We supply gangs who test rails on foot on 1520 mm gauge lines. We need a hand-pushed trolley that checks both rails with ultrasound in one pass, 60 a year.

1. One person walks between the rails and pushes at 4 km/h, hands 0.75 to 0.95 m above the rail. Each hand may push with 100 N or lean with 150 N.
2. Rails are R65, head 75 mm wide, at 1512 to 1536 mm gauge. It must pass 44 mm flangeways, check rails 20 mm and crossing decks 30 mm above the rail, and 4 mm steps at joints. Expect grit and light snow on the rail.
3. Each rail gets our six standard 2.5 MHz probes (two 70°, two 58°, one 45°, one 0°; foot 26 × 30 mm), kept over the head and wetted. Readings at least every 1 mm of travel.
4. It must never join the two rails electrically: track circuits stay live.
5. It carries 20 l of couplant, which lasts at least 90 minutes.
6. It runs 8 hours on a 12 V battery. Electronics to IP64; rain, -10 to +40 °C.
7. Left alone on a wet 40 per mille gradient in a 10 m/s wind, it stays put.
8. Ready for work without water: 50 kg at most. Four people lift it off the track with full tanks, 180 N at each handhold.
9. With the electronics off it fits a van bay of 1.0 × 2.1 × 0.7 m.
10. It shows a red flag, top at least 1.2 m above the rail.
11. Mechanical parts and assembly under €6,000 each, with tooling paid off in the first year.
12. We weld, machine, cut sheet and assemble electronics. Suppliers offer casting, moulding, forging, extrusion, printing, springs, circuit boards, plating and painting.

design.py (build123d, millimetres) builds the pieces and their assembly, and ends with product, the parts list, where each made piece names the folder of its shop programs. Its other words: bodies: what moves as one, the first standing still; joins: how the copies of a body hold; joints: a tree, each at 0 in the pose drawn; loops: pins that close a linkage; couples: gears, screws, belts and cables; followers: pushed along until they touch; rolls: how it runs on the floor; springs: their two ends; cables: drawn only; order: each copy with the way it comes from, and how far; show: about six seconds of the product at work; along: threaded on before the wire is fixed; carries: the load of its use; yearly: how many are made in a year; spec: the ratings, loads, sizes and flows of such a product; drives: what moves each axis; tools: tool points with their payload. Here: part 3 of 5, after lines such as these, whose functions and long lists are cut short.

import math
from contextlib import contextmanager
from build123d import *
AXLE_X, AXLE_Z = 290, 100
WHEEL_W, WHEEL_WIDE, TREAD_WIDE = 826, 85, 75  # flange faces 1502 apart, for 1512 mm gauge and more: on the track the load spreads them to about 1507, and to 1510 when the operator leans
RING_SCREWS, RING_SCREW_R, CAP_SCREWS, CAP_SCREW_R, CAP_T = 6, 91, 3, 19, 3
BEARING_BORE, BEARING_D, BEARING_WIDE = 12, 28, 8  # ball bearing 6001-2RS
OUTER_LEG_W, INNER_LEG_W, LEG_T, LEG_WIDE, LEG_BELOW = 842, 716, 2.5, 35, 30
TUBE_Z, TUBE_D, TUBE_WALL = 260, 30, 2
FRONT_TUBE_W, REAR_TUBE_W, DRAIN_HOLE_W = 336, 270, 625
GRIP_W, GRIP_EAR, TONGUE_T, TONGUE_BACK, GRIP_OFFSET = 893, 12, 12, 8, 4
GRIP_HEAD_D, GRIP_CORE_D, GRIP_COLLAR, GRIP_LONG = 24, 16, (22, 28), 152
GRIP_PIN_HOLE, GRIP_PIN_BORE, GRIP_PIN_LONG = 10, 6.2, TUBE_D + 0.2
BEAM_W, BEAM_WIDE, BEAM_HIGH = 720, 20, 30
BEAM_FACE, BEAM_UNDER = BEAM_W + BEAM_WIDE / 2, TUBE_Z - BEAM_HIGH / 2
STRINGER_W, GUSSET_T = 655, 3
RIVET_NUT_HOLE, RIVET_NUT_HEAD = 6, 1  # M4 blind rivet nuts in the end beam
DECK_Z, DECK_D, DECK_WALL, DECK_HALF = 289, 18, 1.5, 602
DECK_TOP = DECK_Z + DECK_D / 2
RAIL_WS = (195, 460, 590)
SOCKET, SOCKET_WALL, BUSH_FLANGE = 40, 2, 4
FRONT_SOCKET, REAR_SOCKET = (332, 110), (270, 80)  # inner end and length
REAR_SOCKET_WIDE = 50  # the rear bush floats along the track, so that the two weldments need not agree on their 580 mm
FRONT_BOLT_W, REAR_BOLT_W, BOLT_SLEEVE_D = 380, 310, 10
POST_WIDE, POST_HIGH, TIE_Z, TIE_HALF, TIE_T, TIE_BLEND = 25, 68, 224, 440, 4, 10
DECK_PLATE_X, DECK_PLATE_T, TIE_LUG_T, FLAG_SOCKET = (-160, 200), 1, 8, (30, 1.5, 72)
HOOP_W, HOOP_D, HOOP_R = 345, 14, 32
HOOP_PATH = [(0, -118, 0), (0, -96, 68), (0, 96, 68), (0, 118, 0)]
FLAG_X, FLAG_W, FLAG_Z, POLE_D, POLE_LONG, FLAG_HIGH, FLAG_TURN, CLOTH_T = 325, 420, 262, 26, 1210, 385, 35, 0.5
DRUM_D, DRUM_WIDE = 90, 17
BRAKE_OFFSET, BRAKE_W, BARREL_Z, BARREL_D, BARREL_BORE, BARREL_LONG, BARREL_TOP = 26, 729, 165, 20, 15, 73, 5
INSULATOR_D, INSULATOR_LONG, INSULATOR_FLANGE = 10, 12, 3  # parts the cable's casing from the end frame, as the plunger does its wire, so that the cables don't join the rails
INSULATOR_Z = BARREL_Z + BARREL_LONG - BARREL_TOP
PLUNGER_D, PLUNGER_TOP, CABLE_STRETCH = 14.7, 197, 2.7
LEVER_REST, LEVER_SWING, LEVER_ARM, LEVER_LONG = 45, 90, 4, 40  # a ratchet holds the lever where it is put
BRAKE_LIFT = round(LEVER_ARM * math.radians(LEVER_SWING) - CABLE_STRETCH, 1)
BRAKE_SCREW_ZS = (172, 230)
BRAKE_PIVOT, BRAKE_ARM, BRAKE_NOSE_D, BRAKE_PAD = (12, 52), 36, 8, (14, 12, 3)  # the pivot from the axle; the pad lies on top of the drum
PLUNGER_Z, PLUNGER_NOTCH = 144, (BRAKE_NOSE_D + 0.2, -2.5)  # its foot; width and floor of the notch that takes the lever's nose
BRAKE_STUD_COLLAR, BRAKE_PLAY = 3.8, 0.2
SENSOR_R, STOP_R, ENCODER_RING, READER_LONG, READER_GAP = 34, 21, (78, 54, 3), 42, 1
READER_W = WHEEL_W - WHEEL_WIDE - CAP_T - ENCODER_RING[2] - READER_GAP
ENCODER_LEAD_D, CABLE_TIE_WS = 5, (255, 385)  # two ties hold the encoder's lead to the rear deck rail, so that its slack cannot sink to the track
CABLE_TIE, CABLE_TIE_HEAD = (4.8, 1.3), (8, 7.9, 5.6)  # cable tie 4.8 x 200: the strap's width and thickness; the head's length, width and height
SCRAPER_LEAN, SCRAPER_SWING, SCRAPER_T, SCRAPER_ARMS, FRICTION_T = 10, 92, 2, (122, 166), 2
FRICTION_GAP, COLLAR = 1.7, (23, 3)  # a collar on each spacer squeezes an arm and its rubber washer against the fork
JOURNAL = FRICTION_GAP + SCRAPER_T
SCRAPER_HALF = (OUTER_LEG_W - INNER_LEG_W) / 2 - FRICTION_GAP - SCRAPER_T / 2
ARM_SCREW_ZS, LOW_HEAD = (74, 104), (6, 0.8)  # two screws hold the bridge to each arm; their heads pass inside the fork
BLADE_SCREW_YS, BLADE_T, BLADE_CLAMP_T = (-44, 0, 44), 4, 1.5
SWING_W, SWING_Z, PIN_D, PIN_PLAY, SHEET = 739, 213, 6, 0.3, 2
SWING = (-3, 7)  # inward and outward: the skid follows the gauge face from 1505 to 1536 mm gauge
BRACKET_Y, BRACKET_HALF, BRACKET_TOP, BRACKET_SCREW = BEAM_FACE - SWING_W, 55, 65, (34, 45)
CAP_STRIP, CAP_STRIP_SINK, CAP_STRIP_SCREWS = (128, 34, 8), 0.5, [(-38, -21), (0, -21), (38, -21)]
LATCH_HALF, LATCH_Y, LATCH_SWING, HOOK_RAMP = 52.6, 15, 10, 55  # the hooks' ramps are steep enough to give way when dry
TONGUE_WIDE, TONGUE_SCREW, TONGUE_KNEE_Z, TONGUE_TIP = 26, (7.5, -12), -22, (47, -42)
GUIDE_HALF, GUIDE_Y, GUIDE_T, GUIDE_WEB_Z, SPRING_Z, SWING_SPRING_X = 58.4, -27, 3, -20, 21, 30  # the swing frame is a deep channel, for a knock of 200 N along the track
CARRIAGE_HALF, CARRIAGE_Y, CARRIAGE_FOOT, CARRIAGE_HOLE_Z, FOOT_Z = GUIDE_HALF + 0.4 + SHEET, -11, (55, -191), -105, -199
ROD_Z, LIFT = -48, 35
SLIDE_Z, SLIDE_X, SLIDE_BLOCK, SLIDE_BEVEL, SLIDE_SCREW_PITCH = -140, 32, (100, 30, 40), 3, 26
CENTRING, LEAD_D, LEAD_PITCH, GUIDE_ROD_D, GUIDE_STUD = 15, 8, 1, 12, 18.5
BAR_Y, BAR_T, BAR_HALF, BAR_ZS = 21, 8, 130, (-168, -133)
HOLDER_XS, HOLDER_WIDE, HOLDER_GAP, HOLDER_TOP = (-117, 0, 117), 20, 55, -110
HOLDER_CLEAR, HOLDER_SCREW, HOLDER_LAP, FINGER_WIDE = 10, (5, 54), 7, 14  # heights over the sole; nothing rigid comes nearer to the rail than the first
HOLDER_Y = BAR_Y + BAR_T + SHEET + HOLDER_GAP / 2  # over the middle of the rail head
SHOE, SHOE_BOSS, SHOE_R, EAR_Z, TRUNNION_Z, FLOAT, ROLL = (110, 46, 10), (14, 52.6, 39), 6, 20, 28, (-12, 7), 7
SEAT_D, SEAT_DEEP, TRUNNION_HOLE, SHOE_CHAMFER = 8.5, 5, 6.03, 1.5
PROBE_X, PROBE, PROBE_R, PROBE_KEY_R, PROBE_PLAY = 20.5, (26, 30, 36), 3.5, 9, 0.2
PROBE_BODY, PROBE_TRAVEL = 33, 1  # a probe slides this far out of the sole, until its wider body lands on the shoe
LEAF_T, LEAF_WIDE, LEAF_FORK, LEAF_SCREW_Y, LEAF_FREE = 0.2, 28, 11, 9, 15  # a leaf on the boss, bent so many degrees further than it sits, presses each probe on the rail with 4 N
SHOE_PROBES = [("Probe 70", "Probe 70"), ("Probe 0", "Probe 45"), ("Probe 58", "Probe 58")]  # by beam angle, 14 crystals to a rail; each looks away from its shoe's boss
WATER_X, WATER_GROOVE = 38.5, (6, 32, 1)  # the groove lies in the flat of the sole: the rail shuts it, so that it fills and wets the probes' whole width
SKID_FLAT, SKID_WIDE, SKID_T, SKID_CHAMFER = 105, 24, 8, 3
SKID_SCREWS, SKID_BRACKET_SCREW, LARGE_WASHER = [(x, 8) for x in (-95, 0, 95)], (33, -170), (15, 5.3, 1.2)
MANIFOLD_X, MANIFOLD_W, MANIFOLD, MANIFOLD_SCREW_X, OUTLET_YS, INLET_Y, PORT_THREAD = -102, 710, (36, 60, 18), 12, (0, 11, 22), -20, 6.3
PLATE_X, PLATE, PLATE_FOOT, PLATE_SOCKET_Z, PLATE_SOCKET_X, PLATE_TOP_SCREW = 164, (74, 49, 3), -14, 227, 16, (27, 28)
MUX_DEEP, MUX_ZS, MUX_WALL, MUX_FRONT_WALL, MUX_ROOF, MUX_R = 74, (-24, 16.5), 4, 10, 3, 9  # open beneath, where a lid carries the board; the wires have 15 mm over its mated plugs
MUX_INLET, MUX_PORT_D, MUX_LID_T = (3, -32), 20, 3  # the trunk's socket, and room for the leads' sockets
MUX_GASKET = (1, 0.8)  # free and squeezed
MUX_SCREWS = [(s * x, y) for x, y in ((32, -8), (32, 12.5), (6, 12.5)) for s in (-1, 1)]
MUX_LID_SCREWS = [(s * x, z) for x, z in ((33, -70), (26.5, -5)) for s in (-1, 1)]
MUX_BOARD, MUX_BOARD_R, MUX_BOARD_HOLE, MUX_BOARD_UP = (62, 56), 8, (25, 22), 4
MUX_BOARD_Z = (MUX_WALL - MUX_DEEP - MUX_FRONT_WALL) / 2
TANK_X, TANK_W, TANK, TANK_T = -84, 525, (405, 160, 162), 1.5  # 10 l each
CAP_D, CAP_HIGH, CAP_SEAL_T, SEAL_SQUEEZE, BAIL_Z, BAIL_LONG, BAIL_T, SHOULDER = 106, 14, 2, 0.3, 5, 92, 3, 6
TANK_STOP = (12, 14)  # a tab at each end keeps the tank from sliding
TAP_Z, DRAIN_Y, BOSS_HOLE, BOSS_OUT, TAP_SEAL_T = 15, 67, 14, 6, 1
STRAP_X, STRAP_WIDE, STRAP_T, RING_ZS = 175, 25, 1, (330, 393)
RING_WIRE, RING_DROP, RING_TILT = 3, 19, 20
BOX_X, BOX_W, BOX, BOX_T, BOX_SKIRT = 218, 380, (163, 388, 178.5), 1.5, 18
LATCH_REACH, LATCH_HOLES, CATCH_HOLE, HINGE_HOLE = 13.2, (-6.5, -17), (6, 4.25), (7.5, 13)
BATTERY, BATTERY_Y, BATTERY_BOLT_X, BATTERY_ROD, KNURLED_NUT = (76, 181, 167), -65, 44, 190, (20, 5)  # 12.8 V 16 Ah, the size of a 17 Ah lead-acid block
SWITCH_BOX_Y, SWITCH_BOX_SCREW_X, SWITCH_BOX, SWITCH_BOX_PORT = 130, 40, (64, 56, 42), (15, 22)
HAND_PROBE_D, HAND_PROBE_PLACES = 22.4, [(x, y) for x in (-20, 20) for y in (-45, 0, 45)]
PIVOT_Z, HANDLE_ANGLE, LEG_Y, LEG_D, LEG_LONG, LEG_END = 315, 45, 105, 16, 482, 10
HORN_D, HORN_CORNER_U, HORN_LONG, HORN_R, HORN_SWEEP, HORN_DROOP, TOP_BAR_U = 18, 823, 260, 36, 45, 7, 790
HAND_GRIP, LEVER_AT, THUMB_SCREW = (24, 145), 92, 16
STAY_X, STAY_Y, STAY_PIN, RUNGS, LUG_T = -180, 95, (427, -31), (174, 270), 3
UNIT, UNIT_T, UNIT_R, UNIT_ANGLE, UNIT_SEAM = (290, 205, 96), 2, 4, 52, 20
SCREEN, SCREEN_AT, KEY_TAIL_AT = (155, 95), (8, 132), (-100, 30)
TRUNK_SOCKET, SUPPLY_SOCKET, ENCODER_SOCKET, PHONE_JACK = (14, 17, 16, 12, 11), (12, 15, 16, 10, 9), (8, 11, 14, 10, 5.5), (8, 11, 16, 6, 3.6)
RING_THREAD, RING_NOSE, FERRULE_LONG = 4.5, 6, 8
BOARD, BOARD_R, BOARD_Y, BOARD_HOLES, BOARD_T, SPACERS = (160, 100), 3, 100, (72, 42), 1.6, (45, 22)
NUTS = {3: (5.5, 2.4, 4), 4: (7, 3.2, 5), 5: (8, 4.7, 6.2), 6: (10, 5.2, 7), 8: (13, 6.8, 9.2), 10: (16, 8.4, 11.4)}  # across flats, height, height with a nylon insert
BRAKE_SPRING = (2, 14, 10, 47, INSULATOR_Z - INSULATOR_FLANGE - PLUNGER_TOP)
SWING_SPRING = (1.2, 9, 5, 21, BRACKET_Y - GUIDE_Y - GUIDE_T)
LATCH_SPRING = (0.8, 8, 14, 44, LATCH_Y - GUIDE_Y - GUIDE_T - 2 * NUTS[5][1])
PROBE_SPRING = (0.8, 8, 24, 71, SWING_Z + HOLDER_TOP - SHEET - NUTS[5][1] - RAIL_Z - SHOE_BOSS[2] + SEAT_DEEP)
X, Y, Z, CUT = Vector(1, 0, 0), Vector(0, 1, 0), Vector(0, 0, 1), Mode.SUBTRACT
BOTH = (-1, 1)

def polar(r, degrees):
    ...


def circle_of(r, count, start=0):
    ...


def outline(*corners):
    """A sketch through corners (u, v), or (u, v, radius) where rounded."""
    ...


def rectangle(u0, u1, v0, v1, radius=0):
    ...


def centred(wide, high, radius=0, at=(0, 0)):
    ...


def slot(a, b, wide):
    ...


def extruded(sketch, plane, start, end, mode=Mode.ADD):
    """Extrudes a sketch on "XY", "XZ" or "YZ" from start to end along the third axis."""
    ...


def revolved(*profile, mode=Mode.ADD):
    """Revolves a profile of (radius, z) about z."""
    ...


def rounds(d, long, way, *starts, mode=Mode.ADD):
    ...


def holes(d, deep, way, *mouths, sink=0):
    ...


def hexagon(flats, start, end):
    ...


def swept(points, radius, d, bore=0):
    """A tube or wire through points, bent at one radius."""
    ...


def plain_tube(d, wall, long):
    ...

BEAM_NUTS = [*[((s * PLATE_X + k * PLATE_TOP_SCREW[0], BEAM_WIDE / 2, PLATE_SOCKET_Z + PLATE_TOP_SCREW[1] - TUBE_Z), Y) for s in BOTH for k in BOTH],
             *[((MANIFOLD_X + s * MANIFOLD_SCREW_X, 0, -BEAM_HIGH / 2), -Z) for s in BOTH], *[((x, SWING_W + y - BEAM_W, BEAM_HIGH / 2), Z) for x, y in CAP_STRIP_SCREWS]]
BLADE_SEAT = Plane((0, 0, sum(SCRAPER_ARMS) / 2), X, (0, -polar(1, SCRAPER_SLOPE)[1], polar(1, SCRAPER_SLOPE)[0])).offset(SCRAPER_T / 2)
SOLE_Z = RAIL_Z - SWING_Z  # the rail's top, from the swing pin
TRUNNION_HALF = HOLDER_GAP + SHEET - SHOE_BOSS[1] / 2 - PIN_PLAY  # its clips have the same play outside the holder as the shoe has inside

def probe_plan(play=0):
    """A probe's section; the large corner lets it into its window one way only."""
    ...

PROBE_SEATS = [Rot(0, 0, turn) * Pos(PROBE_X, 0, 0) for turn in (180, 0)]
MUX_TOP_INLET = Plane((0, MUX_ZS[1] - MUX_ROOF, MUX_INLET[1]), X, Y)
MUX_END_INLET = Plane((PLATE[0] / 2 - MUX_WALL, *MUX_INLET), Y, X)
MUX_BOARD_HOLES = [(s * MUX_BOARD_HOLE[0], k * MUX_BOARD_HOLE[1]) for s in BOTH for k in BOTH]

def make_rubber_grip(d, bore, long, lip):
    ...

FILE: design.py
def make_hand_grip():
    d, long = HAND_GRIP
    with BuildPart() as grip:
        add(make_rubber_grip(d, HORN_D - 0.4, long, 0.3))
        revolved((0, long), (d / 2 - 1.5, long), (d / 2 - 1.5, long + 2, 1.5), (0, long + 2))  # shuts the tube's end
    return grip.part


def make_tube_plug(d, wall):
    r, grip = d / 2, d / 2 - wall + 0.02
    with BuildPart() as plug:  # its shank has springy ribs
        revolved((0, 2), (r, 2, 1.5), (r, 0), (grip, 0), (grip, -4.5), (grip - 0.6, -5.5), (grip - 1.5, -5.5), (grip - 1.5, 0), (0, 0))
    return plug.part


def make_bail_grip():
    with BuildPart() as grip:
        extruded(centred(10, 10, 4), "YZ", -35, 35)
        extruded(rectangle(-BAIL_T / 2, BAIL_T / 2, -4.5, 5), "YZ", -35, 35, CUT)
    return grip.part


def make_hose_barb(jet=2.5):
    with BuildPart() as barb:
        revolved((0, -4.5), (2.5, -4.5), (2.5, 4), (2, 4), *[p for z in (6.8, 10.5, 14.2) for p in ((2, z), (2.4, z))], (1.9, 18), (0, 18))
        hexagon(8, 0, 4)
        holes(2.5, 21, Z, (0, 0, -3))
        holes(jet, 1.5, Z, (0, 0, -4.5))
    return barb.part


def make_cable_adjuster():
    with BuildPart() as adjuster:
        revolved((1, -10), (2.5, -10), (2.5, 0), (4, 0), (4, 4), (3, 4), (3, 14), (2.1, 14), (2.1, 5), (1, 5))
    return adjuster.part


COCK_AT, COCK_LONG, COCK_SPIGOT = 14, 38, (6, 13)
STRAINER_D, STRAINER_LONG, STRAINER_MESH = 8, 50, 0.15  # on the tap's inlet, with meshes a quarter of the jets' bore; it comes out with the tap


def make_cock_body():
    d, inlet = COCK_SPIGOT
    with BuildPart() as body:
        revolved((0, -inlet), (d / 2 - 0.4, -inlet), (d / 2, 1 - inlet), (d / 2, -7), (5, -7), (5, 4), (4.2, 4), (4.2, 24), (2, 26), (2, 31), (2.4, 31), (1.9, COCK_LONG), (0, COCK_LONG))
        hexagon(12, 0, 4)
        rounds(11, 14, X, (-7, 0, COCK_AT))
        holes(7.05, 14, X, (-7, 0, COCK_AT))
        holes(3, COCK_LONG + inlet, Z, (0, 0, -inlet))
    return body.part


def make_tap_strainer():
    with BuildPart() as strainer:  # gauze covers the windows of this cage
        rounds(STRAINER_D, STRAINER_LONG, -Z, (0, 0, -7))
        holes(COCK_SPIGOT[0] - 0.06, STRAINER_LONG - 1.5, -Z, (0, 0, -7))
        for z in (-25, -45):
            extruded(centred(4.5, 18, 1, (0, z)), "XZ", -STRAINER_D, STRAINER_D, CUT)
    return strainer.part


def make_cock_plug():
    with BuildPart() as plug:
        rounds(7, 15, X, (-7, 0, COCK_AT))
        rounds(8.5, 4, -X, (-7.05, 0, COCK_AT))
        rounds(5, 26, X, (-8, 0, COCK_AT))
        rounds(8.5, 2, X, (7.05, 0, COCK_AT))
        rounds(3.5, 36, Y, (15.5, -4, COCK_AT))
        holes(3, 10, Y, (0, -5, COCK_AT))
    return plug.part


def make_d_ring():
    half = STRAP_WIDE / 2 + 3.2
    with BuildPart() as hoop:
        with BuildLine() as path:
            FilletPolyline((-half, 0, 0), (half, 0, 0), (half, 0, -9), (7, 0, -RING_DROP), (-7, 0, -RING_DROP), (-half, 0, -9), radius=3, close=True)
        with BuildSketch(Plane(origin=path.wire() @ 0, z_dir=path.wire() % 0)):
            Circle(RING_WIRE / 2)
        sweep(path=path.wire())
    return hoop.part


def make_latch_base():
    with BuildPart() as base:
        extruded(rectangle(-21, 2.7, -3.7, 3.7, 1), "XY", 0, 0.8)
        for s in BOTH:
            extruded(outline((-2.7, 0), (2.7, 0), (2.7, 7.7, 2.6), (-2.7, 7.7, 2.6)), "XZ", s * 2.9, s * 3.7)
        rounds(2, 10, Y, (0, -5, 5))
        holes(2.7, 0.8, Z, *[(x, 0) for x in LATCH_HOLES])
    return base.part


def make_latch_lever():
    with BuildPart() as lever:
        for s in BOTH:
            extruded(outline((3.8, 8.8, 3.5), (-18, 8.8), (-18, 7), (-5, 1.5, 2), (3.8, 1.5, 3.5)), "XZ", s * 3.9, s * 4.7)
        extruded(outline((-0.5, 8), (-0.5, 8.8), (-21, 8.8), (-25, 10.4), (-25, 9.6), (-21, 8)), "XZ", -4.7, 4.7)
        holes(2.1, 12, Y, (0, -6, 5))
        holes(1.9, 12, Y, (-4, -6, 3.6))
    return lever.part


def make_latch_bail():
    with BuildPart() as bail:
        swept([(-4.9, -6.6, 3.6), (LATCH_REACH + 0.9, -6.6, 3.6), (LATCH_REACH + 0.9, 6.6, 3.6), (-4.9, 6.6, 3.6)], 2.3, 1.8)
        for s in BOTH:
            rounds(1.7, 2.7, s * Y, (-4, s * 3.9, 3.6))
    return bail.part


def make_catch_plate():
    with BuildPart() as plate:
        extruded(rectangle(0.2, 9.5, -7.5, 7.5, 1.2), "XY", 0, 0.8)
        extruded(outline((-1.2, 0), (1, 0), (1, 0.8), (-0.4, 0.8), (-0.4, 4.6), (0.3, 5.6), (-0.3, 6.1), (-1.2, 4.9)), "XZ", -3.75, 3.75)
        holes(2.6, 0.8, Z, *[(CATCH_HOLE[0], s * CATCH_HOLE[1]) for s in BOTH])
    return plate.part


HINGE_PIN_Z = 2.1


def make_hinge_leaf(side):
    with BuildPart() as leaf:
        extruded(rectangle(side * 2.3, side * 12.5, -20, 20, 0.5), "XY", 0, 1)
        for a, b in ((-20, -6.7), (6.7, 20)) if side < 0 else ((-6.6, 6.6),):
            extruded(rectangle(side * 0.5, side * 2.4, a, b), "XY", 0, 1)
            rounds(2 * HINGE_PIN_Z, b - a, Y, (0, a, HINGE_PIN_Z))
        rounds(2.2 if side < 0 else 2.26, 40, Y, (0, -20, HINGE_PIN_Z), mode=Mode.ADD if side < 0 else CUT)
        holes(3.1, 1, Z, *[(side * HINGE_HOLE[0], s * HINGE_HOLE[1]) for s in BOTH])
    return leaf.part


def make_grommet(bore=0):
    with BuildPart() as grommet:  # a skin closes it, unless it grips a lead
        revolved((4, 2), (9.5, 2, 1.5), (9.5, 0), (6, 0), (6, -BOX_T), (7.2, -BOX_T), (6, -BOX_T - 2), (bore / 2, -BOX_T - 2), (bore / 2, -BOX_T - 1), (4, -BOX_T - 1))
    return grommet.part


def make_battery():
    wide, long, high = BATTERY
    with BuildPart() as battery:
        extruded(centred(wide, long, 3), "XY", 0, high)
        for s in BOTH:
            extruded(centred(24, 24, 0, (s * (wide / 2 - 12), long / 2 - 12)), "XY", high - 14, high, CUT)
            extruded(centred(12, 3, 0, (s * (wide / 2 - 12), long / 2 - 12)), "XY", high - 14, high - 2)  # terminal
    return battery.part


def make_battery_rod():
    with BuildPart() as rod:
        rounds(5, BATTERY_ROD, -Z, (0, 0))
    return rod.part


def make_knurled_nut():
    d, high = KNURLED_NUT
    with BuildPart() as nut:
        revolved((2.5, 0), (d / 2 - 0.5, 0), (d / 2, 0.5), (d / 2, high - 0.5), (d / 2 - 0.5, high), (2.5, high))
    return nut.part


SWITCH_BOX_INLET, SWITCH_BOX_OUTLET = ((s * SWITCH_BOX_PORT[0], -SWITCH_BOX[1] / 2, SWITCH_BOX_PORT[1]) for s in BOTH)


def make_switch_box():
    (wide, long, high), (thread, _, _, front, mouth) = SWITCH_BOX, SUPPLY_SOCKET
    with BuildPart() as case:
        extruded(centred(2 * SWITCH_BOX_SCREW_X + 14, 40, 4), "XY", 0, 2.5)
        extruded(centred(wide, long, 5), "XY", 0, high)
        rounds(16, 8, Z, (-14, 12, high), (-14, -12, high))  # sealed caps of the fuse and of the charging socket
        extruded(centred(14, 20, 2, (14, 8)), "XY", high, high + 5)  # rocker under its boot
        rounds(thread, front, -Y, SWITCH_BOX_INLET, SWITCH_BOX_OUTLET)  # the battery's socket and the supply lead's gland
        holes(mouth, front - 3, Y, Vector(SWITCH_BOX_INLET) - Y * front)
        holes(4.5, 2.5, Z, *[(s * SWITCH_BOX_SCREW_X, 0) for s in BOTH])
    return case.part


def make_probe():
    with BuildPart() as probe:
        extruded(probe_plan(PROBE_PLAY), "XY", 0, SHOE[2] + PROBE_TRAVEL)
        chamfer(probe.faces().sort_by(Axis.Z)[0].edges(), PROBE_TRAVEL)
        extruded(centred(PROBE[0] - PROBE_PLAY, PROBE_BODY, PROBE_R), "XY", SHOE[2] + PROBE_TRAVEL, PROBE[2])
        rounds(9, 12, Z, (0, 0, PROBE[2]))
    return probe.part


def make_hand_probe():
    with BuildPart() as probe:
        revolved((0, 0), (HAND_PROBE_D / 2, 0, 1), (HAND_PROBE_D / 2, 32, 3), (4.8, 32), (4.8, 44), (0, 44))
    return probe.part


def make_panel_part(thread, flange, behind, front, hollow=0):
    """A socket, lamp or holder that comes through a panel from behind, with its flange under z = 0."""
    with BuildPart() as part:
        revolved((0, -behind), (thread / 2 - 1, -behind), (thread / 2 - 1, -2), (flange / 2, -2), (flange / 2, 0), (thread / 2, 0), (thread / 2, front - 0.4), (thread / 2 - 0.4, front), (0, front))
        if hollow:
            holes(hollow, front - 3, -Z, (0, 0, front))
    return part.part


def make_toggle_switch():
    with BuildPart() as switch:
        extruded(centred(13, 8), "XY", -13, 0)
        revolved((0, 0), (3, 0), (3, 8), (1.3, 8), (1.7, 18, 1), (0, 18))
    return switch.part


def make_plug_ring(socket, plug):
    (thread, _, _, front, mouth), r = socket, plug[0] / 2
    with BuildPart() as coupling:
        revolved((thread / 2, front - RING_THREAD), (r, front - RING_THREAD, 0.5), (r, front + RING_NOSE, 0.5), (0, front + RING_NOSE), (0, 4), (mouth / 2 - 0.1, 4), (mouth / 2 - 0.1, front), (thread / 2, front))
    return coupling.part


def make_plug_boot(socket, plug):
    start, (_, d, tip, long) = socket[3] + RING_NOSE, plug
    with BuildPart() as boot:
        revolved((0, start), (d / 2, start), (d / 2, long - 2 * FERRULE_LONG), (tip / 2, long - FERRULE_LONG), (0, long - FERRULE_LONG))
    return boot.part


def make_plug_ferrule(plug):
    tip, long = plug[2:]
    with BuildPart() as ferrule:
        rounds(tip - 0.5, FERRULE_LONG, -Z, (0, 0, long))
    return ferrule.part


def make_aerial():
    with BuildPart() as aerial:
        revolved((0, 17), (23, 17, 11), (23, 0), (6, 0), (6, -10), (0, -10))
    return aerial.part


def make_usb_port():
    with BuildPart() as port:
        extruded(centred(24, 38, 3), "XY", 0, 5)
        extruded(centred(21, 20, 2), "XY", 5, 10)  # its flap
        extruded(centred(15, 16, 1), "XY", -16, 0)
        holes(3, 5, Z, *[(0, s * 14) for s in BOTH])
    return port.part


def make_display():
    with BuildPart() as display:
        extruded(centred(SCREEN[0] + 15, SCREEN[1] + 15, 1), "XY", 0, 8)
    return display.part


def make_keypad():
    keys = [(x, y) for x in (-120, -98) for y in range(28, 183, 22)] + [(x, 28) for x in range(-70, 75, 24)] + [(x, 54) for x in range(-70, 75, 24)] + [(116, y) for y in range(28, 183, 22)]
    with BuildPart() as keypad:
        extruded(centred(UNIT[0] - 22, UNIT[1] - 22, 4, (0, UNIT[1] / 2)), "XY", -1.5, 0)
        extruded(centred(SCREEN[0] + 16, SCREEN[1] + 16, 5, SCREEN_AT), "XY", -1.5, 0, CUT)
        with BuildSketch(Plane.XY.offset(-1.5)):
            with Locations(*keys):
                RectangleRounded(16, 15, 2)
        extrude(amount=-1)
    return keypad.part


def make_encoder_ring():
    outside, bore, thick = ENCODER_RING
    return plain_tube(outside, (outside - bore) / 2, thick)


def make_encoder_reader():
    with BuildPart() as reader:
        rounds(12, READER_LONG, Z, (0, 0))
    return reader.part

LEVER_HUB_Z, LEVER_CABLE_Z, LEVER_STOP_X, LEVER_SCREW_Z = -21, -29, -22, 17


def make_lever_mount():
    with BuildPart() as mount:
        rounds(25, 14, X, (-7, 0, 0))
        extruded(centred(14, 10, 2), "XY", 0, 22)  # the clamp's ears
        rounds(20, 10, Z, (0, 0, LEVER_HUB_Z))  # the ratchet's housing
        rounds(4, 13, -Z, (0, 0, LEVER_HUB_Z))
        rounds(11, 2, -Z, (0, 0, LEVER_HUB_Z - 11))
        extruded(outline((0, -13), (-15, -13, 4), (-17, LEVER_CABLE_Z), (-12, LEVER_CABLE_Z), (-12, LEVER_HUB_Z), (0, LEVER_HUB_Z)), "XZ", -3.5, 3.5)
        rounds(9, 10, X, (LEVER_STOP_X, 0, LEVER_CABLE_Z))  # takes the cable's casing
        holes(HORN_D, 60, X, (-30, 0, 0))
        holes(4.4, 12, X, (LEVER_STOP_X, 0, LEVER_CABLE_Z))
        extruded(centred(16, 1.5), "XY", 0, 22, CUT)
        holes(4.4, 5, Y, (0, 0, LEVER_SCREW_Z))
        holes(4, 5, -Y, (0, 0, LEVER_SCREW_Z))
    return mount.part


def make_lever_blade():
    top = LEVER_HUB_Z - 0.1
    with BuildPart() as lever:
        rounds(20, 5, -Z, (0, 0, top))
        rounds(2 * LEVER_ARM - 1.5, 10.8, -Z, (0, 0, top))  # the wire winds on this drum
        extruded(rectangle(0, LEVER_LONG, -3, 3), "XY", top - 5, top)
        extruded(slot((LEVER_LONG - 6, 0), (LEVER_LONG, 0), 10), "XY", top - 13, top)  # thumb pad
        holes(4.1, 11, -Z, (0, 0, top))
    return lever.part


CABLE_CLIP_U, CABLE_CLIP_N = 505, -17


def make_cable_clip():
    r = HORN_D / 2
    with BuildPart() as clip:  # it snaps over the horn, and the cable runs through its eye
        rounds(HORN_D + 3, 10, Z, (0, 0, -5))
        extruded(slot((0, 0), (CABLE_CLIP_N, 0), 12), "XY", -5, 5)
        holes(HORN_D, 10, Z, (0, 0, -5))
        holes(9, 10, Z, (CABLE_CLIP_N, 0, -5))
        extruded(centred(HORN_D - 1, HORN_D, 0, (0, r)), "XY", -5, 5, CUT)
    return clip.part


def make_cable_tie():
    (wide, thick), (head_long, head_wide, head_high) = CABLE_TIE, CABLE_TIE_HEAD
    leave = math.acos((DECK_D - ENCODER_LEAD_D) / (DECK_D + ENCODER_LEAD_D))  # where the strap leaves the rail for the lead
    with BuildPart() as tie:
        extruded(rectangle(-head_long / 2, head_long / 2, (DECK_D + thick) / 2, DECK_D / 2 + head_high, 0.5), "XY", -head_wide / 2, head_wide / 2)
        for grow, mode in ((thick, Mode.ADD), (0, CUT)):
            r = DECK_D / 2 + grow
            rounds(2 * r, wide, Z, (0, 0, -wide / 2), mode=mode)
            extruded(outline(*[polar(r, s * math.degrees(leave)) for s in BOTH], (r / math.cos(leave), 0, ENCODER_LEAD_D / 2 + grow)), "XY", -wide / 2, wide / 2, mode)
    return tie.part


# ---------------------------------------------------------------- layout

PLACES, FASTENERS, BODIES, STEPS = {}, {}, {"frame": []}, [[]]
JOINS, JOINTS, LOOPS, COUPLES, FOLLOWERS, SPRINGS, GROUPS = [], [], [], [], [], [], []
SIDES = {-1: "right", 1: "left"}


def at(origin, z=Z, x=None):
    return Plane(origin=origin, x_dir=x, z_dir=z).location


def spot(place, *point):
    return (place * Pos(*point)).position


def way(place, direction):
    return spot(place, *direction) - place.position


def xyz(vector):
    return [round(c, 4) + 0.0 for c in vector]


def outward(side):
    """Turns the frame of the left end, with y outward, to either end."""
    return Rot(0, 0, 90 - 90 * side)


def copy_of(name, body, place):
    PLACES.setdefault(name, []).append(place)
    BODIES.setdefault(body, []).append(f"{name}-{len(PLACES[name])}")
    return BODIES[body][-1]


def put(name, body, *places, come=None, travel=30, **how):
    """Adds copies and their steps of assembly. Each comes from its own +z, unless come says otherwise."""
    copies = []
    for place in places:
        start = xyz(come or way(place, Z))
        if not copies or STEPS[-1][-1].get("from") != start:
            STEPS[-1].append({"put": [], **(how or {"from": start, "travel": travel})})
        copies.append(also(name, body, place))
    return copies if len(copies) > 1 else copies[0]


def also(name, body, place):
    """Adds a copy that goes in with the one before."""
    STEPS[-1][-1]["put"].append(copy_of(name, body, place))
    return BODIES[body][-1]


@contextmanager
def bench(name, come, travel):
    """What is put together aside, and then goes on as one."""
    STEPS.append([])
    yield
    GROUPS.append({"group": name, "steps": STEPS.pop()})
    STEPS[-1].append({"put": [f"@{name}"], "from": xyz(come), "travel": travel})


def join(kind, first, second):
    JOINS.extend([a, b, kind] for a in ([first] if isinstance(first, str) else first) for b in ([second] if isinstance(second, str) else second))


def joint(name, kind, on, moves, point, axis, limits=None, **more):
    JOINTS.append({"name": name, "type": kind, "on": on, "moves": moves, "at": xyz(point), "axis": xyz(axis), **({"range": list(limits)} if limits else {}), **more})


def spring(name, body, other, place, size, **how):
    SPRINGS.append({"copy": put(name, body, place, **how), "from": [body, xyz(place.position)], "to": [other, xyz(spot(place, 0, 0, size[4]))]})


STAINLESS_A2 = {"material": "stainless steel A2", "finish": "stainless steel"}
SCREW_NAMES = {"ISO7045": "Pan screw", "ISO7380": "Button screw", "ISO4762": "Cap screw", "ISO10642": "Countersunk screw", "ISO4017": "Bolt"}


def screws(norm, d, long, body, *places, beyond=3, sealed=False, **how):
    """Screws without a lock nut are set with thread locker"""
    name = f"{'Sealing screw' if sealed else SCREW_NAMES[norm]} M{d}x{long}"
    FASTENERS[name] = {"bought": f"{norm} M{d}x{long}" + " A2 with O-ring under the head" * sealed, **STAINLESS_A2}
    return put(name, body, *places, travel=long + beyond, **how)


def lock_nuts(d, body, *places, travel=12, **how):
    FASTENERS[f"Lock nut M{d}"] = {"bought": f"ISO10511 M{d}", **STAINLESS_A2}
    return put(f"Lock nut M{d}", body, *places, travel=travel, **how)


def bolted(norm, d, long, grip, body, *places, **how):
    """Screws through a grip, with lock nuts behind it."""
    copies = screws(norm, d, long, body, *places, **how)
    lock_nuts(d, body, *[place * at((0, 0, -grip), -Z, X) for place in places], travel=long - grip + 3)
    return copies


def washer_bolted(long, grip, body, *places):
    """M5 button screws on large washers, with lock nuts behind the grip."""
    put("Large washer M5", body, *places, travel=5)
    bolted("ISO7380", 5, long, grip + LARGE_WASHER[2], body, *[place * Pos(0, 0, LARGE_WASHER[2]) for place in places])


def plug_ends(tube, d, wall, body, *ends):
    """Shuts a tube's open ends, each given as (point, way out) on the tube."""
    name, (piece, k) = f"Tube plug {d}x{wall}", tube.split("-")
    FASTENERS[name] = {"bought": f"ribbed plug for tube {d} x {wall}", "material": "LDPE", "finish": "black plastic", "grams": round(d * d / 300, 1)}
    join("press", tube, put(name, body, *[PLACES[piece][int(k) - 1] * at(point, out) for point, out in ends], travel=8))


def over(place, *points, z=Z):
    return [place * at(point, z) for point in points]


def lay_deck():
    with bench("deck", Z, 50):
        rear = put("Deck rail", "frame", at((-AXLE_X, -DECK_HALF, DECK_Z), Y), come=Z)
        rails = {}
        for side in BOTH:
            for w in RAIL_WS:
                rails[side, w] = put("Side rail" if w == RAIL_WS[2] else "Box rail", "frame", at((0, side * w, DECK_Z), X, Y), come=X if side < 0 or w > RAIL_WS[0] else Y)
            if side < 0:
                stay_rail = put("Stay rail", "frame", at((STAY_X, 0, DECK_Z), Y, X))
        front = put("Deck rail", "frame", at((AXLE_X, -DECK_HALF, DECK_Z), Y), come=X)
        join("weld", [rear, front], rails.values())
        join("weld", [stay_rail, put("Deck plate", "frame", Pos(0, 0, DECK_Z))], [rails[side, RAIL_WS[0]] for side in BOTH])
        for rail, x, y in ((front, AXLE_X, LEG_Y), (stay_rail, STAY_X, STAY_Y)):
            join("weld", rail, put("Pivot lug", "frame", *[at((x, s * y + k * (LEG_D + LUG_T + 0.6) / 2, PIVOT_Z), Y, -X) for s in BOTH for k in BOTH], come=Z))
        centre, hoops, rear_sockets = None, [], []
        for side in BOTH:
            post = put("Post", "frame", Pos(AXLE_X, side * (FRONT_SOCKET[0] - POST_WIDE / 2), TUBE_Z + SOCKET / 2), come=-Z)
            centre = centre or put("Centre tube", "frame", at((AXLE_X, POST_WIDE - FRONT_SOCKET[0], TUBE_Z), Y), come=-Z, travel=70)
            socket = put("Front socket", "frame", at((AXLE_X, side * FRONT_SOCKET[0], TUBE_Z), side * Y, X), come=-Z)
            join("weld", post, [front, centre, socket])
            join("weld", socket, [front, put("Tie lug", "frame", at((AXLE_X + SOCKET / 2, side * FRONT_BOLT_W, TIE_Z), X, Y), come=-Z)])
            rear_sockets.append(put("Rear socket", "frame", at((-AXLE_X, side * REAR_SOCKET[0], TUBE_Z), side * Y, X), come=-Z))
            hoops.append(put("Guard hoop", "frame", Pos(-AXLE_X - (DECK_D + HOOP_D) / 2, side * HOOP_W, DECK_Z - DECK_D / 2), come=-X))
            join("weld", rear, [hoops[-1], put("Tank stop", "frame", at((TANK_X - (TANK[0] + LUG_T + 1) / 2, side * TANK_W, DECK_TOP), Z, Y))])
            join("weld", rails[side, RAIL_WS[1]], put("Tank stop", "frame", Pos(TANK_X + (TANK[0] + TANK_STOP[0] + 1) / 2, side * RAIL_WS[1], DECK_TOP)))
            for w, out in ((RAIL_WS[1], -side * Y), (RAIL_WS[2], side * Y)):
                join("weld", rails[side, w], put("Strap hook", "frame", *[at((TANK_X + s * STRAP_X, side * w, DECK_Z), out.cross(Z), out) for s in BOTH], come=out))
        join("weld", rear_sockets, [rear, put("Rear tie", "frame", Pos(-AXLE_X, 0, TUBE_Z - SOCKET / 2), come=-Z)])
        join("weld", centre, put("Tie strut", "frame", Pos(AXLE_X, 0, TUBE_Z), come=X))
        holder = put("Flag socket", "frame", Pos(FLAG_X, FLAG_W, FLAG_Z), come=X)
        join("weld", holder, [socket, put("Flag socket floor", "frame", Pos(FLAG_X, FLAG_W, FLAG_Z - SHEET), come=X)])
        for s in BOTH:
            join("weld", [holder, socket, front], put("Flag cheek", "frame", Pos(AXLE_X, FLAG_W + s * (FLAG_SOCKET[0] + LUG_T) / 2, TUBE_Z), come=X))
    for hoop in hoops:
        plug_ends(hoop, HOOP_D, DECK_WALL, "frame", *[(end, Vector(end) - Vector(knee)) for end, knee in (HOOP_PATH[:2], HOOP_PATH[:1:-1])])
    for rail in (rear, front):
        plug_ends(rail, DECK_D, DECK_WALL, "frame", ((0, 0, 0), -Z), ((0, 0, 2 * DECK_HALF), Z))
    put("Tie bar", "frame", at((AXLE_X + SOCKET / 2, 0, TIE_Z), X, Y))
    screws("ISO4017", 6, 12, "frame", *[at((AXLE_X + SOCKET / 2 + TIE_T, s * FRONT_BOLT_W, TIE_Z), X) for s in BOTH])


def lay_end_frame(side):
    end, out = outward(side), side * Y
    sockets = (("Front", AXLE_X, FRONT_SOCKET, FRONT_BOLT_W), ("Rear", -AXLE_X, REAR_SOCKET, REAR_BOLT_W))
    for name, x, (start, long), _ in sockets:
        put(f"{name} bush", "frame", at((x, side * (start + long), TUBE_Z), -out, X), come=out, travel=long + 5)
    with bench(f"{SIDES[side]} end frame", out, 125):
        beam = put("End beam", "frame", end * Pos(0, BEAM_W, TUBE_Z))
        tubes = [put("Rear tube", "frame", Pos(-AXLE_X, 0, 0) * end * Pos(0, GRIP_W, TUBE_Z), come=-X)]
        stringer = put("Stringer", "frame", at((0, side * STRINGER_W, TUBE_Z), X, Y))
        tubes.append(put("Front tube", "frame", Pos(AXLE_X, 0, 0) * end * Pos(0, GRIP_W, TUBE_Z), come=X))
        join("weld", [beam, stringer], tubes)
        for s, tube in zip(BOTH, tubes):
            gusset = put("Gusset", "frame", at((s * AXLE_X, side * BEAM_W, BEAM_UNDER), Z, s * X), come=-Z)
            join("weld", gusset, [beam, tube, put("Inner leg", "frame", Pos(s * AXLE_X, side * INNER_LEG_W, AXLE_Z) * outward(-side), come=-Z)])
            join("weld", tube, put("Outer leg", "frame", Pos(s * AXLE_X, side * OUTER_LEG_W, AXLE_Z) * end, come=-Z))
        join("crimp", beam, put("Rivet nut", "frame", *[end * Pos(0, BEAM_W, TUBE_Z) * at(*nut) for nut in BEAM_NUTS], travel=14))  # set after the frame is painted
    plug_ends(tubes[0], TUBE_D, TUBE_WALL, "frame", ((0, REAR_TUBE_W - GRIP_W, 0), -Y))
    for (name, x, _, w), sleeve, wide in zip(sockets, ("Bolt sleeve", "Rear bolt sleeve"), (SOCKET, REAR_SOCKET_WIDE)):
        face = at((x + math.copysign(wide / 2, x), side * w, TUBE_Z), X * math.copysign(1, x), Y)
        put(sleeve, "frame", face * Rot(180, 0, 0), come=way(face, Z), travel=wide + 5)
        screws("ISO4017", 6, wide + 15, "frame", face * Pos(0, 0, 2))
        put("Washer M6", "frame", face * at((0, 0, -wide), -Z), travel=16)
        lock_nuts(6, "frame", face * at((0, 0, -wide - 1.6), -Z, X), travel=15)
        grip, head = f"{name.lower()} {SIDES[side]} grip", Pos(x, 0, 0) * end * Pos(0, GRIP_W + GRIP_OFFSET, TUBE_Z)
        core = put("Grip core", grip, head, come=out)
        join("press", core, put("Carrying grip", grip, head * at((0, 0, -GRIP_COLLAR[1]), -Z), travel=130))
        ends = [at((x + s * GRIP_PIN_LONG / 2, side * GRIP_W, TUBE_Z), s * X, Y) for s in BOTH]
        put("Grip pin", "frame", ends[1] * Pos(0, 0, -GRIP_PIN_LONG), travel=35)
        put("Washer M6", "frame", *ends, travel=5)
        bolted("ISO4017", 6, 45, GRIP_PIN_LONG + 2 * 1.6, "frame", ends[1] * Pos(0, 0, 1.6))
        joint(grip, "hinge", "frame", grip, (x, side * GRIP_W, TUBE_Z), side * X, (0, 90), holds_by="hand")


def lay_wheel(end, side):
    name, out = f"{'front' if end > 0 else 'rear'} {SIDES[side]} wheel", side * Y
    hub = at((end * AXLE_X, side * WHEEL_W, AXLE_Z), -out, X)
    outer_face, inner_face = WHEEL_W - OUTER_LEG_W, WHEEL_W - INNER_LEG_W
    with bench(name, -Z, 135):
        wheel = put("Wheel", name, hub)
        put("Flange ring", name, hub * Pos(0, 0, TREAD_WIDE), come=out, travel=80)
        screws("ISO10642", 4, 10, name, *over(hub, *[(*p, WHEEL_WIDE) for p in circle_of(RING_SCREW_R, RING_SCREWS)]))
        put("Distance sleeve", "frame", hub * Pos(0, 0, BEARING_WIDE), travel=80)
        for z, come in ((0, out), (WHEEL_WIDE - BEARING_WIDE, -out)):
            join("press", wheel, put("Bearing outer ring", name, hub * Pos(0, 0, z), come=come, travel=12))
            also("Bearing inner ring", "frame", hub * Pos(0, 0, z))
        put("Hub cap", name, hub * Pos(0, 0, -CAP_T), come=out)
        screws("ISO7045", 4, 12, name, *over(hub, *[(*p, -CAP_T) for p in circle_of(CAP_SCREW_R, CAP_SCREWS)], z=-Z))
        drum = put("Hub cap" if end > 0 else "Brake drum", name, hub * Pos(0, 0, WHEEL_WIDE))
        screws("ISO7045", 4, 12, name, *over(hub, *[(*p, WHEEL_WIDE + CAP_T) for p in circle_of(CAP_SCREW_R, CAP_SCREWS)]))
        if (end, side) == (-1, 1):
            join("glue", drum, put("Encoder ring", name, hub * Pos(0, 0, WHEEL_WIDE + CAP_T)))
        put("Outer spacer", "frame", hub * Pos(0, 0, outer_face + JOURNAL + COLLAR[1]), come=out)
        put("Inner spacer", "frame", hub * at((0, 0, inner_face - JOURNAL - COLLAR[1]), -Z), come=-out)
        if end > 0:
            scraper, arms = f"{SIDES[side]} scraper", Pos(AXLE_X, side * (OUTER_LEG_W + INNER_LEG_W) / 2, AXLE_Z) * Rot(0, SCRAPER_LEAN, 0)
            seat = arms * at((0, side * BLADE_SEAT.origin.Y, BLADE_SEAT.origin.Z), (0, side * BLADE_SEAT.z_dir.Y, BLADE_SEAT.z_dir.Z), X)
            with bench(scraper, Z, 140):
                put("Scraper bridge", scraper, arms * Rot(0, 0, 90 - 90 * side))
                frame = put("Inner scraper arm", scraper, arms * Pos(0, -side * SCRAPER_HALF, 0), come=-out)
                put("Outer scraper arm", scraper, arms * Pos(0, side * SCRAPER_HALF, 0), come=out)
                heads = [arms * at((0, s * (SCRAPER_HALF + SCRAPER_T / 2), z), s * Y, Z) for s in BOTH for z in ARM_SCREW_ZS]
                put("Low head screw", scraper, *heads, travel=14)
                lock_nuts(3, scraper, *[head * at((0, 0, -2 * SCRAPER_T), -Z, X) for head in heads], travel=9)
                for piece, under, thick in (("Scraper blade", 0, BLADE_T), ("Blade clamp", BLADE_T, BLADE_CLAMP_T)):  # turned over on the right
                    put(piece, scraper, seat * at((0, 0, under + thick * (side < 0)), side * Z, X), come=way(seat, Z))
                bolted("ISO7045", 4, 14, BLADE_T + BLADE_CLAMP_T + SCRAPER_T, scraper, *over(seat, *[(0, y, BLADE_T + BLADE_CLAMP_T) for y in BLADE_SCREW_YS]))
        put("Journal", "frame", hub * at((0, 0, outer_face + JOURNAL), -Z), hub * Pos(0, 0, inner_face - JOURNAL))
        if end > 0:
            put("Friction washer", "frame", hub * Pos(0, 0, outer_face), come=out)
            washer = put("Friction washer", "frame", hub * Pos(0, 0, inner_face - FRICTION_T))
            joint(scraper, "hinge", "frame", scraper, arms.position, Y, (0, SCRAPER_SWING), holds_by=[washer, frame])
        put("Axle", "frame", hub, travel=150)
    for face in (hub * at((0, 0, outer_face - LEG_T), -Z, X), hub * Pos(0, 0, inner_face + LEG_T)):
        put("Washer M10", "frame", face, travel=20)
        lock_nuts(10, "frame", face * Pos(0, 0, 2), travel=18)
    joint(name, "hinge", "frame", name, hub.position, Y)
    web = at((end * AXLE_X, side * (INNER_LEG_W - LEG_T), AXLE_Z), -out, X)
    if end > 0:
        put("Nut M5", "frame", Pos(0, 0, STOP_R) * web)
        screws("ISO4762", 5, 12, "frame", Pos(0, 0, STOP_R) * web * Pos(0, 0, NUTS[5][1]), beyond=30)
    elif side > 0:
        put("Panel nut M12", "frame", at((-AXLE_X, INNER_LEG_W, AXLE_Z + SENSOR_R), out, X), come=X)
        put("Encoder reader", "frame", at((-AXLE_X, READER_W, AXLE_Z + SENSOR_R), -out), travel=55)
        put("Panel nut M12", "frame", Pos(0, 0, SENSOR_R) * web)
    return [name, wheel]


def lay_brake(side):
    name, axis = f"{SIDES[side]} brake", Pos(-AXLE_X - BRAKE_OFFSET, side * BRAKE_W, 0)
    lever, hub, out = f"{name} arm", Pos(-AXLE_X, side * BRAKE_W, AXLE_Z), side * Y
    stud = at((BRAKE_PIVOT[0] - AXLE_X, side * (INNER_LEG_W + LUG_T), AXLE_Z + BRAKE_PIVOT[1]), out, -X)
    with bench(name, -X, 70):
        barrel = put("Brake barrel", "frame", axis * Pos(0, 0, BARREL_Z))
        plate = put("Brake plate", "frame", at((-AXLE_X, side * INNER_LEG_W + (side + 1) * LUG_T / 2, BARREL_Z), -Y, X), come=-out)
        pivot = put("Brake stud", "frame", stud)
        join("weld", plate, [barrel, pivot])
        join("glue", barrel, put("Cable insulator", "frame", axis * Pos(0, 0, INSULATOR_Z), come=-Z, travel=85))
        spring("Brake spring", "frame", name, axis * at((0, 0, PLUNGER_TOP + BRAKE_SPRING[4]), -Z), BRAKE_SPRING, travel=75)
        put("Brake plunger", name, axis * Pos(0, 0, PLUNGER_Z), come=-Z, travel=60)
        with bench(lever, out, 20):
            join("glue", put("Brake lever", lever, hub), put("Brake pad", lever, hub * Pos(0, 0, DRUM_D / 2), come=-Z))
        join("snap", pivot, put("E-clip", "frame", stud * Pos(0, 0, BRAKE_STUD_COLLAR + BRAKE_PAD[1] + 2 * BRAKE_PLAY + 0.025), come=X, travel=12))
        put("Cable adjuster", "frame", axis * Pos(0, 0, INSULATOR_Z + INSULATOR_LONG), travel=13)
    screws("ISO7045", 5, 16, "frame", *[at((-AXLE_X, side * (INNER_LEG_W - LEG_T), z), -side * Y) for z in BRAKE_SCREW_ZS], beyond=30)
    lock_nuts(5, "frame", *[at((-AXLE_X, side * (INNER_LEG_W + LUG_T), z), side * Y) for z in BRAKE_SCREW_ZS], path=[[0, side * 11, 0], [60, 0, 0]])
    joint(name, "slide", "frame", name, spot(axis, 0, 0, PLUNGER_Z), Z, (0, BRAKE_LIFT))
    joint(lever, "hinge", "frame", lever, spot(hub, BRAKE_PIVOT[0], 0, BRAKE_PIVOT[1]), Y, (0, round(math.degrees(math.asin(BRAKE_LIFT / BRAKE_ARM)), 2)))
    LOOPS.append({"between": [name, lever], "type": "slot", "at": xyz(spot(hub, BRAKE_PIVOT[0] - BRAKE_ARM, 0, BRAKE_PIVOT[1])), "axis": [0, 1, 0], "along": [1, 0, 0]})


def pinned(name, body, carrier, z, half):
    """A pin across a carrier, and its clips."""
    place = carrier * at((0, 0, z), X, Y)
    pin = put(name, body, place, travel=2 * half + 8)
    join("snap", pin, put("E-clip", body, *[place * at((0, 0, s * (half + PIN_PLAY + 0.025)), s * Z, X) for s in BOTH], come=way(place, -X), travel=12))
    return pin


def lay_carrier(side):
    label, out, c = SIDES[side], side * Y, outward(side) * Pos(0, SWING_W, SWING_Z)
    swing, catch, carriage, slider, knob = (f"{label} {part}" for part in ("swing", "catch", "lift", "centring", "centring knob"))
    with bench(f"{label} carrier", out, 130):
        put("Carrier bracket", "frame", c)
        for s in BOTH:
            spring("Swing spring", "frame", swing, c * at((s * SWING_SPRING_X, BRACKET_Y, SPRING_Z), -Y), SWING_SPRING)
        put("Swing frame", swing, c, come=-out, travel=40)
        stop = (GUIDE_Y - polar(SPRING_Z + 3.5, SWING[1])[1]) / polar(1, SWING[1])[0]  # the heads of these screws end the outward swing
        screws("ISO4762", 4, 30, "frame", *over(c, *[(s * SWING_SPRING_X, stop, SPRING_Z) for s in BOTH], z=-Y))
        put("Nut M4", "frame", *over(c, *[(s * SWING_SPRING_X, BRACKET_Y + SHEET, SPRING_Z) for s in BOTH], z=Y), travel=8)
        screws("ISO7045", 5, 20, swing, c * at((0, GUIDE_Y, SPRING_Z), -Y))  # guides the catch's spring, and its tip stops the catch
        put("Nut M5", swing, c * at((0, GUIDE_Y + GUIDE_T, SPRING_Z), Y))
        spring("Catch spring", swing, catch, c * at((0, GUIDE_Y + GUIDE_T + NUTS[5][1], SPRING_Z), Y), LATCH_SPRING, travel=40)
        put("Nut M5", catch, c * at((0, LATCH_Y, SPRING_Z), -Y), come=out)
        with bench(catch, out, 40):
            put("Lift catch", catch, c)
            put("Catch tongue", catch, c, come=out)
            bolted("ISO7045", 3, 10, 2 * SHEET, catch, *over(c, *[(s * TONGUE_SCREW[0], LATCH_Y + 2 * SHEET, TONGUE_SCREW[1]) for s in BOTH], z=Y))
        screws("ISO7045", 5, 20, catch, c * at((0, LATCH_Y + SHEET, SPRING_Z), Y))
        pinned("Swing pin", "frame", c, 0, GUIDE_HALF)
        put("Carriage", carriage, c, come=-out, travel=40)
        for z in (ROD_Z, ROD_Z - LIFT):
            pinned("Lift rod", carriage, c, z, CARRIAGE_HALF)
        with bench(f"{label} skid", -Z, 45):
            put("Skid bracket", carriage, c)
            put("Skid", carriage, c * Pos(0, 0, FOOT_Z), come=-Z)
            washer_bolted(20, SKID_T + SHEET, carriage, *over(c, *[(*p, FOOT_Z - SKID_T) for p in SKID_SCREWS], z=-Z))
        washer_bolted(16, 2 * SHEET, carriage, *over(c, *[(s * SKID_BRACKET_SCREW[0], CARRIAGE_Y, SKID_BRACKET_SCREW[1]) for s in BOTH], z=-Y))
        with bench(f"{label} slide block", -out, 30):
            block = put("Slide block", carriage, c * Pos(0, CARRIAGE_Y, SLIDE_Z))
            join("press", block, put("Guide bush", carriage, c * at((SLIDE_X, CARRIAGE_Y, SLIDE_Z), -Y), come=out, travel=35))
        screws("ISO4762", 5, 16, carriage, *over(c, *[(0, CARRIAGE_Y + SHEET, SLIDE_Z + s * SLIDE_SCREW_PITCH / 2) for s in BOTH], z=Y))
        lead, guide = over(c, *[(s * SLIDE_X, BAR_Y, SLIDE_Z) for s in BOTH], z=Y)
        screw = put("Lead screw", knob, lead, come=-out, travel=80)
        flank = c * at((-SLIDE_X - LEAD_D / 2, CARRIAGE_Y - SLIDE_BLOCK[1] / 2, SLIDE_Z), -X)
        put("Drag screw", carriage, flank, travel=18)
        drag = also("Drag tip", carriage, flank)
        with bench(f"{label} probe bar", out, 40):
            put("Probe bar", slider, c * Pos(0, BAR_Y, SLIDE_Z))
            for k, (x, probes) in enumerate(zip(HOLDER_XS, SHOE_PROBES), 1):
                lay_probe_block(f"{label} shoe {k}", slider, c * Pos(x, HOLDER_Y, SOLE_Z), out, probes[::side])
        join("snap", screw, put("E-clip", knob, lead * Pos(0, 0, BAR_T + 0.075), come=way(lead, -X), travel=10))
        put("Lock nut M8", slider, guide * Pos(0, 0, BAR_T), come=Z, travel=45)
        put("Guide rod", slider, guide, come=-out, travel=90)
    put("Crush sleeve", "frame", *over(c, *[(s * BRACKET_SCREW[0], BRACKET_Y - TUBE_WALL, BRACKET_SCREW[1]) for s in BOTH], z=-Y),
        path=[xyz(out * -BEAM_WIDE), xyz(out * -BEAM_WIDE + Z * 60)])
    bolted("ISO7045", 5, 30, BEAM_WIDE + SHEET, "frame", *over(c, *[(s * BRACKET_SCREW[0], BRACKET_Y + SHEET, BRACKET_SCREW[1]) for s in BOTH], z=Y))
    put("Cap strip", "frame", c * Pos(0, 0, BRACKET_TOP))
    screws("ISO10642", 4, 20, "frame", *over(c, *[(*p, BRACKET_TOP + CAP_STRIP[2] - CAP_STRIP_SINK) for p in CAP_STRIP_SCREWS]))
    joint(swing, "hinge", "frame", swing, c.position, side * X, SWING, holds_by="load")
    joint(catch, "hinge", swing, catch, c.position, side * X, (0, LATCH_SWING))
    joint(carriage, "slide", swing, carriage, spot(c, 0, 0, ROD_Z), Z, (0, LIFT), after={catch: LATCH_SWING}, holds_by="hand")  # the catch locks it at both ends; between them a hand holds it
    joint(slider, "slide", carriage, slider, guide.position, out, (-CENTRING, CENTRING))
    joint(knob, "hinge", slider, knob, lead.position, out, (-360 * CENTRING / LEAD_PITCH, 360 * CENTRING / LEAD_PITCH), holds_by=[drag, screw])
    COUPLES.append({"follows": slider, "drive": knob, "ratio": LEAD_PITCH / 360, "between": [block, screw]})


def lay_probe_block(name, slider, sole, out, probes):
    block, (x, z), pin = Pos(sole.position), HOLDER_SCREW, sole * at((0, 0, TRUNNION_Z), Y)
    inner, outer = (pin * at((0, 0, s * (TRUNNION_HALF + PIN_PLAY + 0.025)), s * Z, way(pin.inverse(), Z)) for s in BOTH)
    put("Probe holder", slider, sole, come=out)
    bolted("ISO7045", 4, 16, BAR_T + SHEET, slider, *over(sole, *[(s * x, BAR_Y - HOLDER_Y, z) for s in BOTH], z=-Y))
    with bench(name, out, 70):
        shoe, trunnion = put("Probe shoe", name, block), put("Trunnion", name, pin, travel=65)
        join("glue", shoe, trunnion)
        put("Hose barb", name, block * at((WATER_X, 0, SHOE[2]), Z, Y), travel=8)
        for probe, seat in zip(probes, PROBE_SEATS):
            put(probe, name, block * seat, travel=15)
        put("Probe leaf", name, block, travel=15)
        screws("ISO7045", 3, 5, name, *over(block, *[(0, s * LEAF_SCREW_Y, SHOE_BOSS[2] + LEAF_T) for s in BOTH]))
    spring("Probe spring", name, slider, block * Pos(0, 0, SHOE_BOSS[2] - SEAT_DEEP), PROBE_SPRING, come=X, travel=14)
    put("Nut M5", slider, sole * at((0, 0, HOLDER_TOP - SOLE_Z - SHEET), -Z, X), come=X, travel=16)
    screws("ISO7380", 5, 40, slider, sole * Pos(0, 0, HOLDER_TOP - SOLE_Z))
    put("Holder clip", slider, sole * Pos(0, HOLDER_GAP / 2, 0), come=out)
    bolted("ISO4762", 3, 10, 2 * SHEET, slider, *over(sole, *[(s * x, HOLDER_GAP / 2 + SHEET, z) for s in BOTH], z=Y))
    join("snap", trunnion, put("E-clip", name, inner, outer, come=-Z, travel=20))  # they tie the holder's two legs, so that the shoe cannot leave it
    joint(name, "turn-slide", slider, name, spot(block, 0, 0, TRUNNION_Z), Z, about=[1, 0, 0], holds_by="load")
    JOINTS[-1]["range"] = {"slide": list(FLOAT), "turn": [-ROLL, ROLL]}


def plug_in(kind, body, socket):
    put("Plug ring" if kind == "Lead" else f"{kind} plug ring", body, socket, travel=10)
    also(f"{kind} plug boot", body, socket)
    also(f"{kind} plug ferrule", body, socket)


def connector_plate(side, s):
    return outward(side) * at((s * PLATE_X, BEAM_FACE + RIVET_NUT_HEAD, PLATE_SOCKET_Z), Y, -X)


def mux_at(side, s):
    return connector_plate(side, s) * Pos(0, 0, -MUX_GASKET[1])


def trunk_inlet(side, s):
    return mux_at(side, s) * (MUX_TOP_INLET if s < 0 else MUX_END_INLET).location


def mux_board_at(side, s):
    return mux_at(side, s) * at((0, MUX_ZS[0] - MUX_GASKET[1] + MUX_BOARD_UP, MUX_BOARD_Z), Y, X)


def manifold_at(side):
    return outward(side) * Pos(MANIFOLD_X, MANIFOLD_W, BEAM_UNDER - RIVET_NUT_HEAD)

def lay_end_fittings(side):
    block = manifold_at(side)
    with bench(f"{SIDES[side]} manifold", -Z, 25):
        put("Manifold", "frame", block)
        screws("ISO7045", 5, 5, "frame", block * at((0, -MANIFOLD[1] / 2, -MANIFOLD[2] / 2), -Y), sealed=True)
        put("Hose barb", "frame", block * Pos(0, INLET_Y, 0), travel=8)
        put("Jet barb", "frame", *[block * at((0, y, -MANIFOLD[2]), -Z, X) for y in OUTLET_YS], travel=8)
    screws("ISO4762", 4, 30, "frame", *over(block, *[(s * MANIFOLD_SCREW_X, BEAM_W - MANIFOLD_W, -MANIFOLD[2]) for s in BOTH], z=-Z))
    for s, case, wall in ((-1, "Top entry case", MUX_ROOF), (1, "End entry case", MUX_WALL)):
        label, plate, mux, inlet, board = f"{SIDES[side]} multiplexer {(s + 3) // 2}", connector_plate(side, s), mux_at(side, s), trunk_inlet(side, s), mux_board_at(side, s)
        sockets, lid = over(plate, *[(k * PLATE_SOCKET_X, 0, 0) for k in BOTH]), mux * Pos(0, MUX_ZS[0] - MUX_GASKET[1], 0)
        with bench(label, -Z, 55):
            put(case, "frame", mux)
            put("Trunk socket", "frame", inlet, path=[xyz(way(inlet, Z) * -14), xyz(-Z * 45)])
            put("Panel nut M14", "frame", inlet * Pos(0, 0, wall), travel=12)
            put("Mux gasket", "frame", plate)
            with bench(f"{label} plate", side * Y, 20):
                put("Connector plate", "frame", plate)
                put("Socket", "frame", *sockets, come=-side * Y, travel=14)
                put("Panel nut M16", "frame", *[p * Pos(0, 0, PLATE[2]) for p in sockets], travel=10)
            screws("ISO7045", 3, 10, "frame", *over(plate, *[(*p, PLATE[2]) for p in MUX_SCREWS]))
            with bench(f"{label} lid", -Z, 20):
                put("Mux lid", "frame", lid, come=Z)
                put("Mux lid gasket", "frame", lid, come=Z)
                put("Round spacer", "frame", *over(board, *[(*p, -MUX_BOARD_UP) for p in MUX_BOARD_HOLES]))
                put("Mux board", "frame", board)
                bolted("ISO7045", 3, 16, MUX_LID_T + MUX_BOARD_UP + BOARD_T, "frame", *over(board, *[(*p, -MUX_BOARD_UP - MUX_LID_T) for p in MUX_BOARD_HOLES], z=-Z), sealed=True)
            screws("ISO7045", 3, 10, "frame", *over(lid, *[(x, -MUX_LID_T, z) for x, z in MUX_LID_SCREWS], z=-Y))
        screws("ISO7045", 4, 14, "frame", *over(plate, *[(k * PLATE_TOP_SCREW[0], PLATE_TOP_SCREW[1], PLATE[2]) for k in BOTH]))
        plug_in("Trunk", "frame", inlet)
        for socket in sockets:
            plug_in("Lead", "frame", socket)


def tank_at(side):
    return Pos(TANK_X, side * TANK_W, DECK_TOP) * outward(side)


COCK_SEATS = {"tap": at((0, TANK[1] / 2 + BOSS_OUT + TAP_SEAL_T, TAP_Z), Y, Z), "drain": at((-TANK[0] / 2 - BOSS_OUT - TAP_SEAL_T, DRAIN_Y, TAP_Z), -X, Z)}
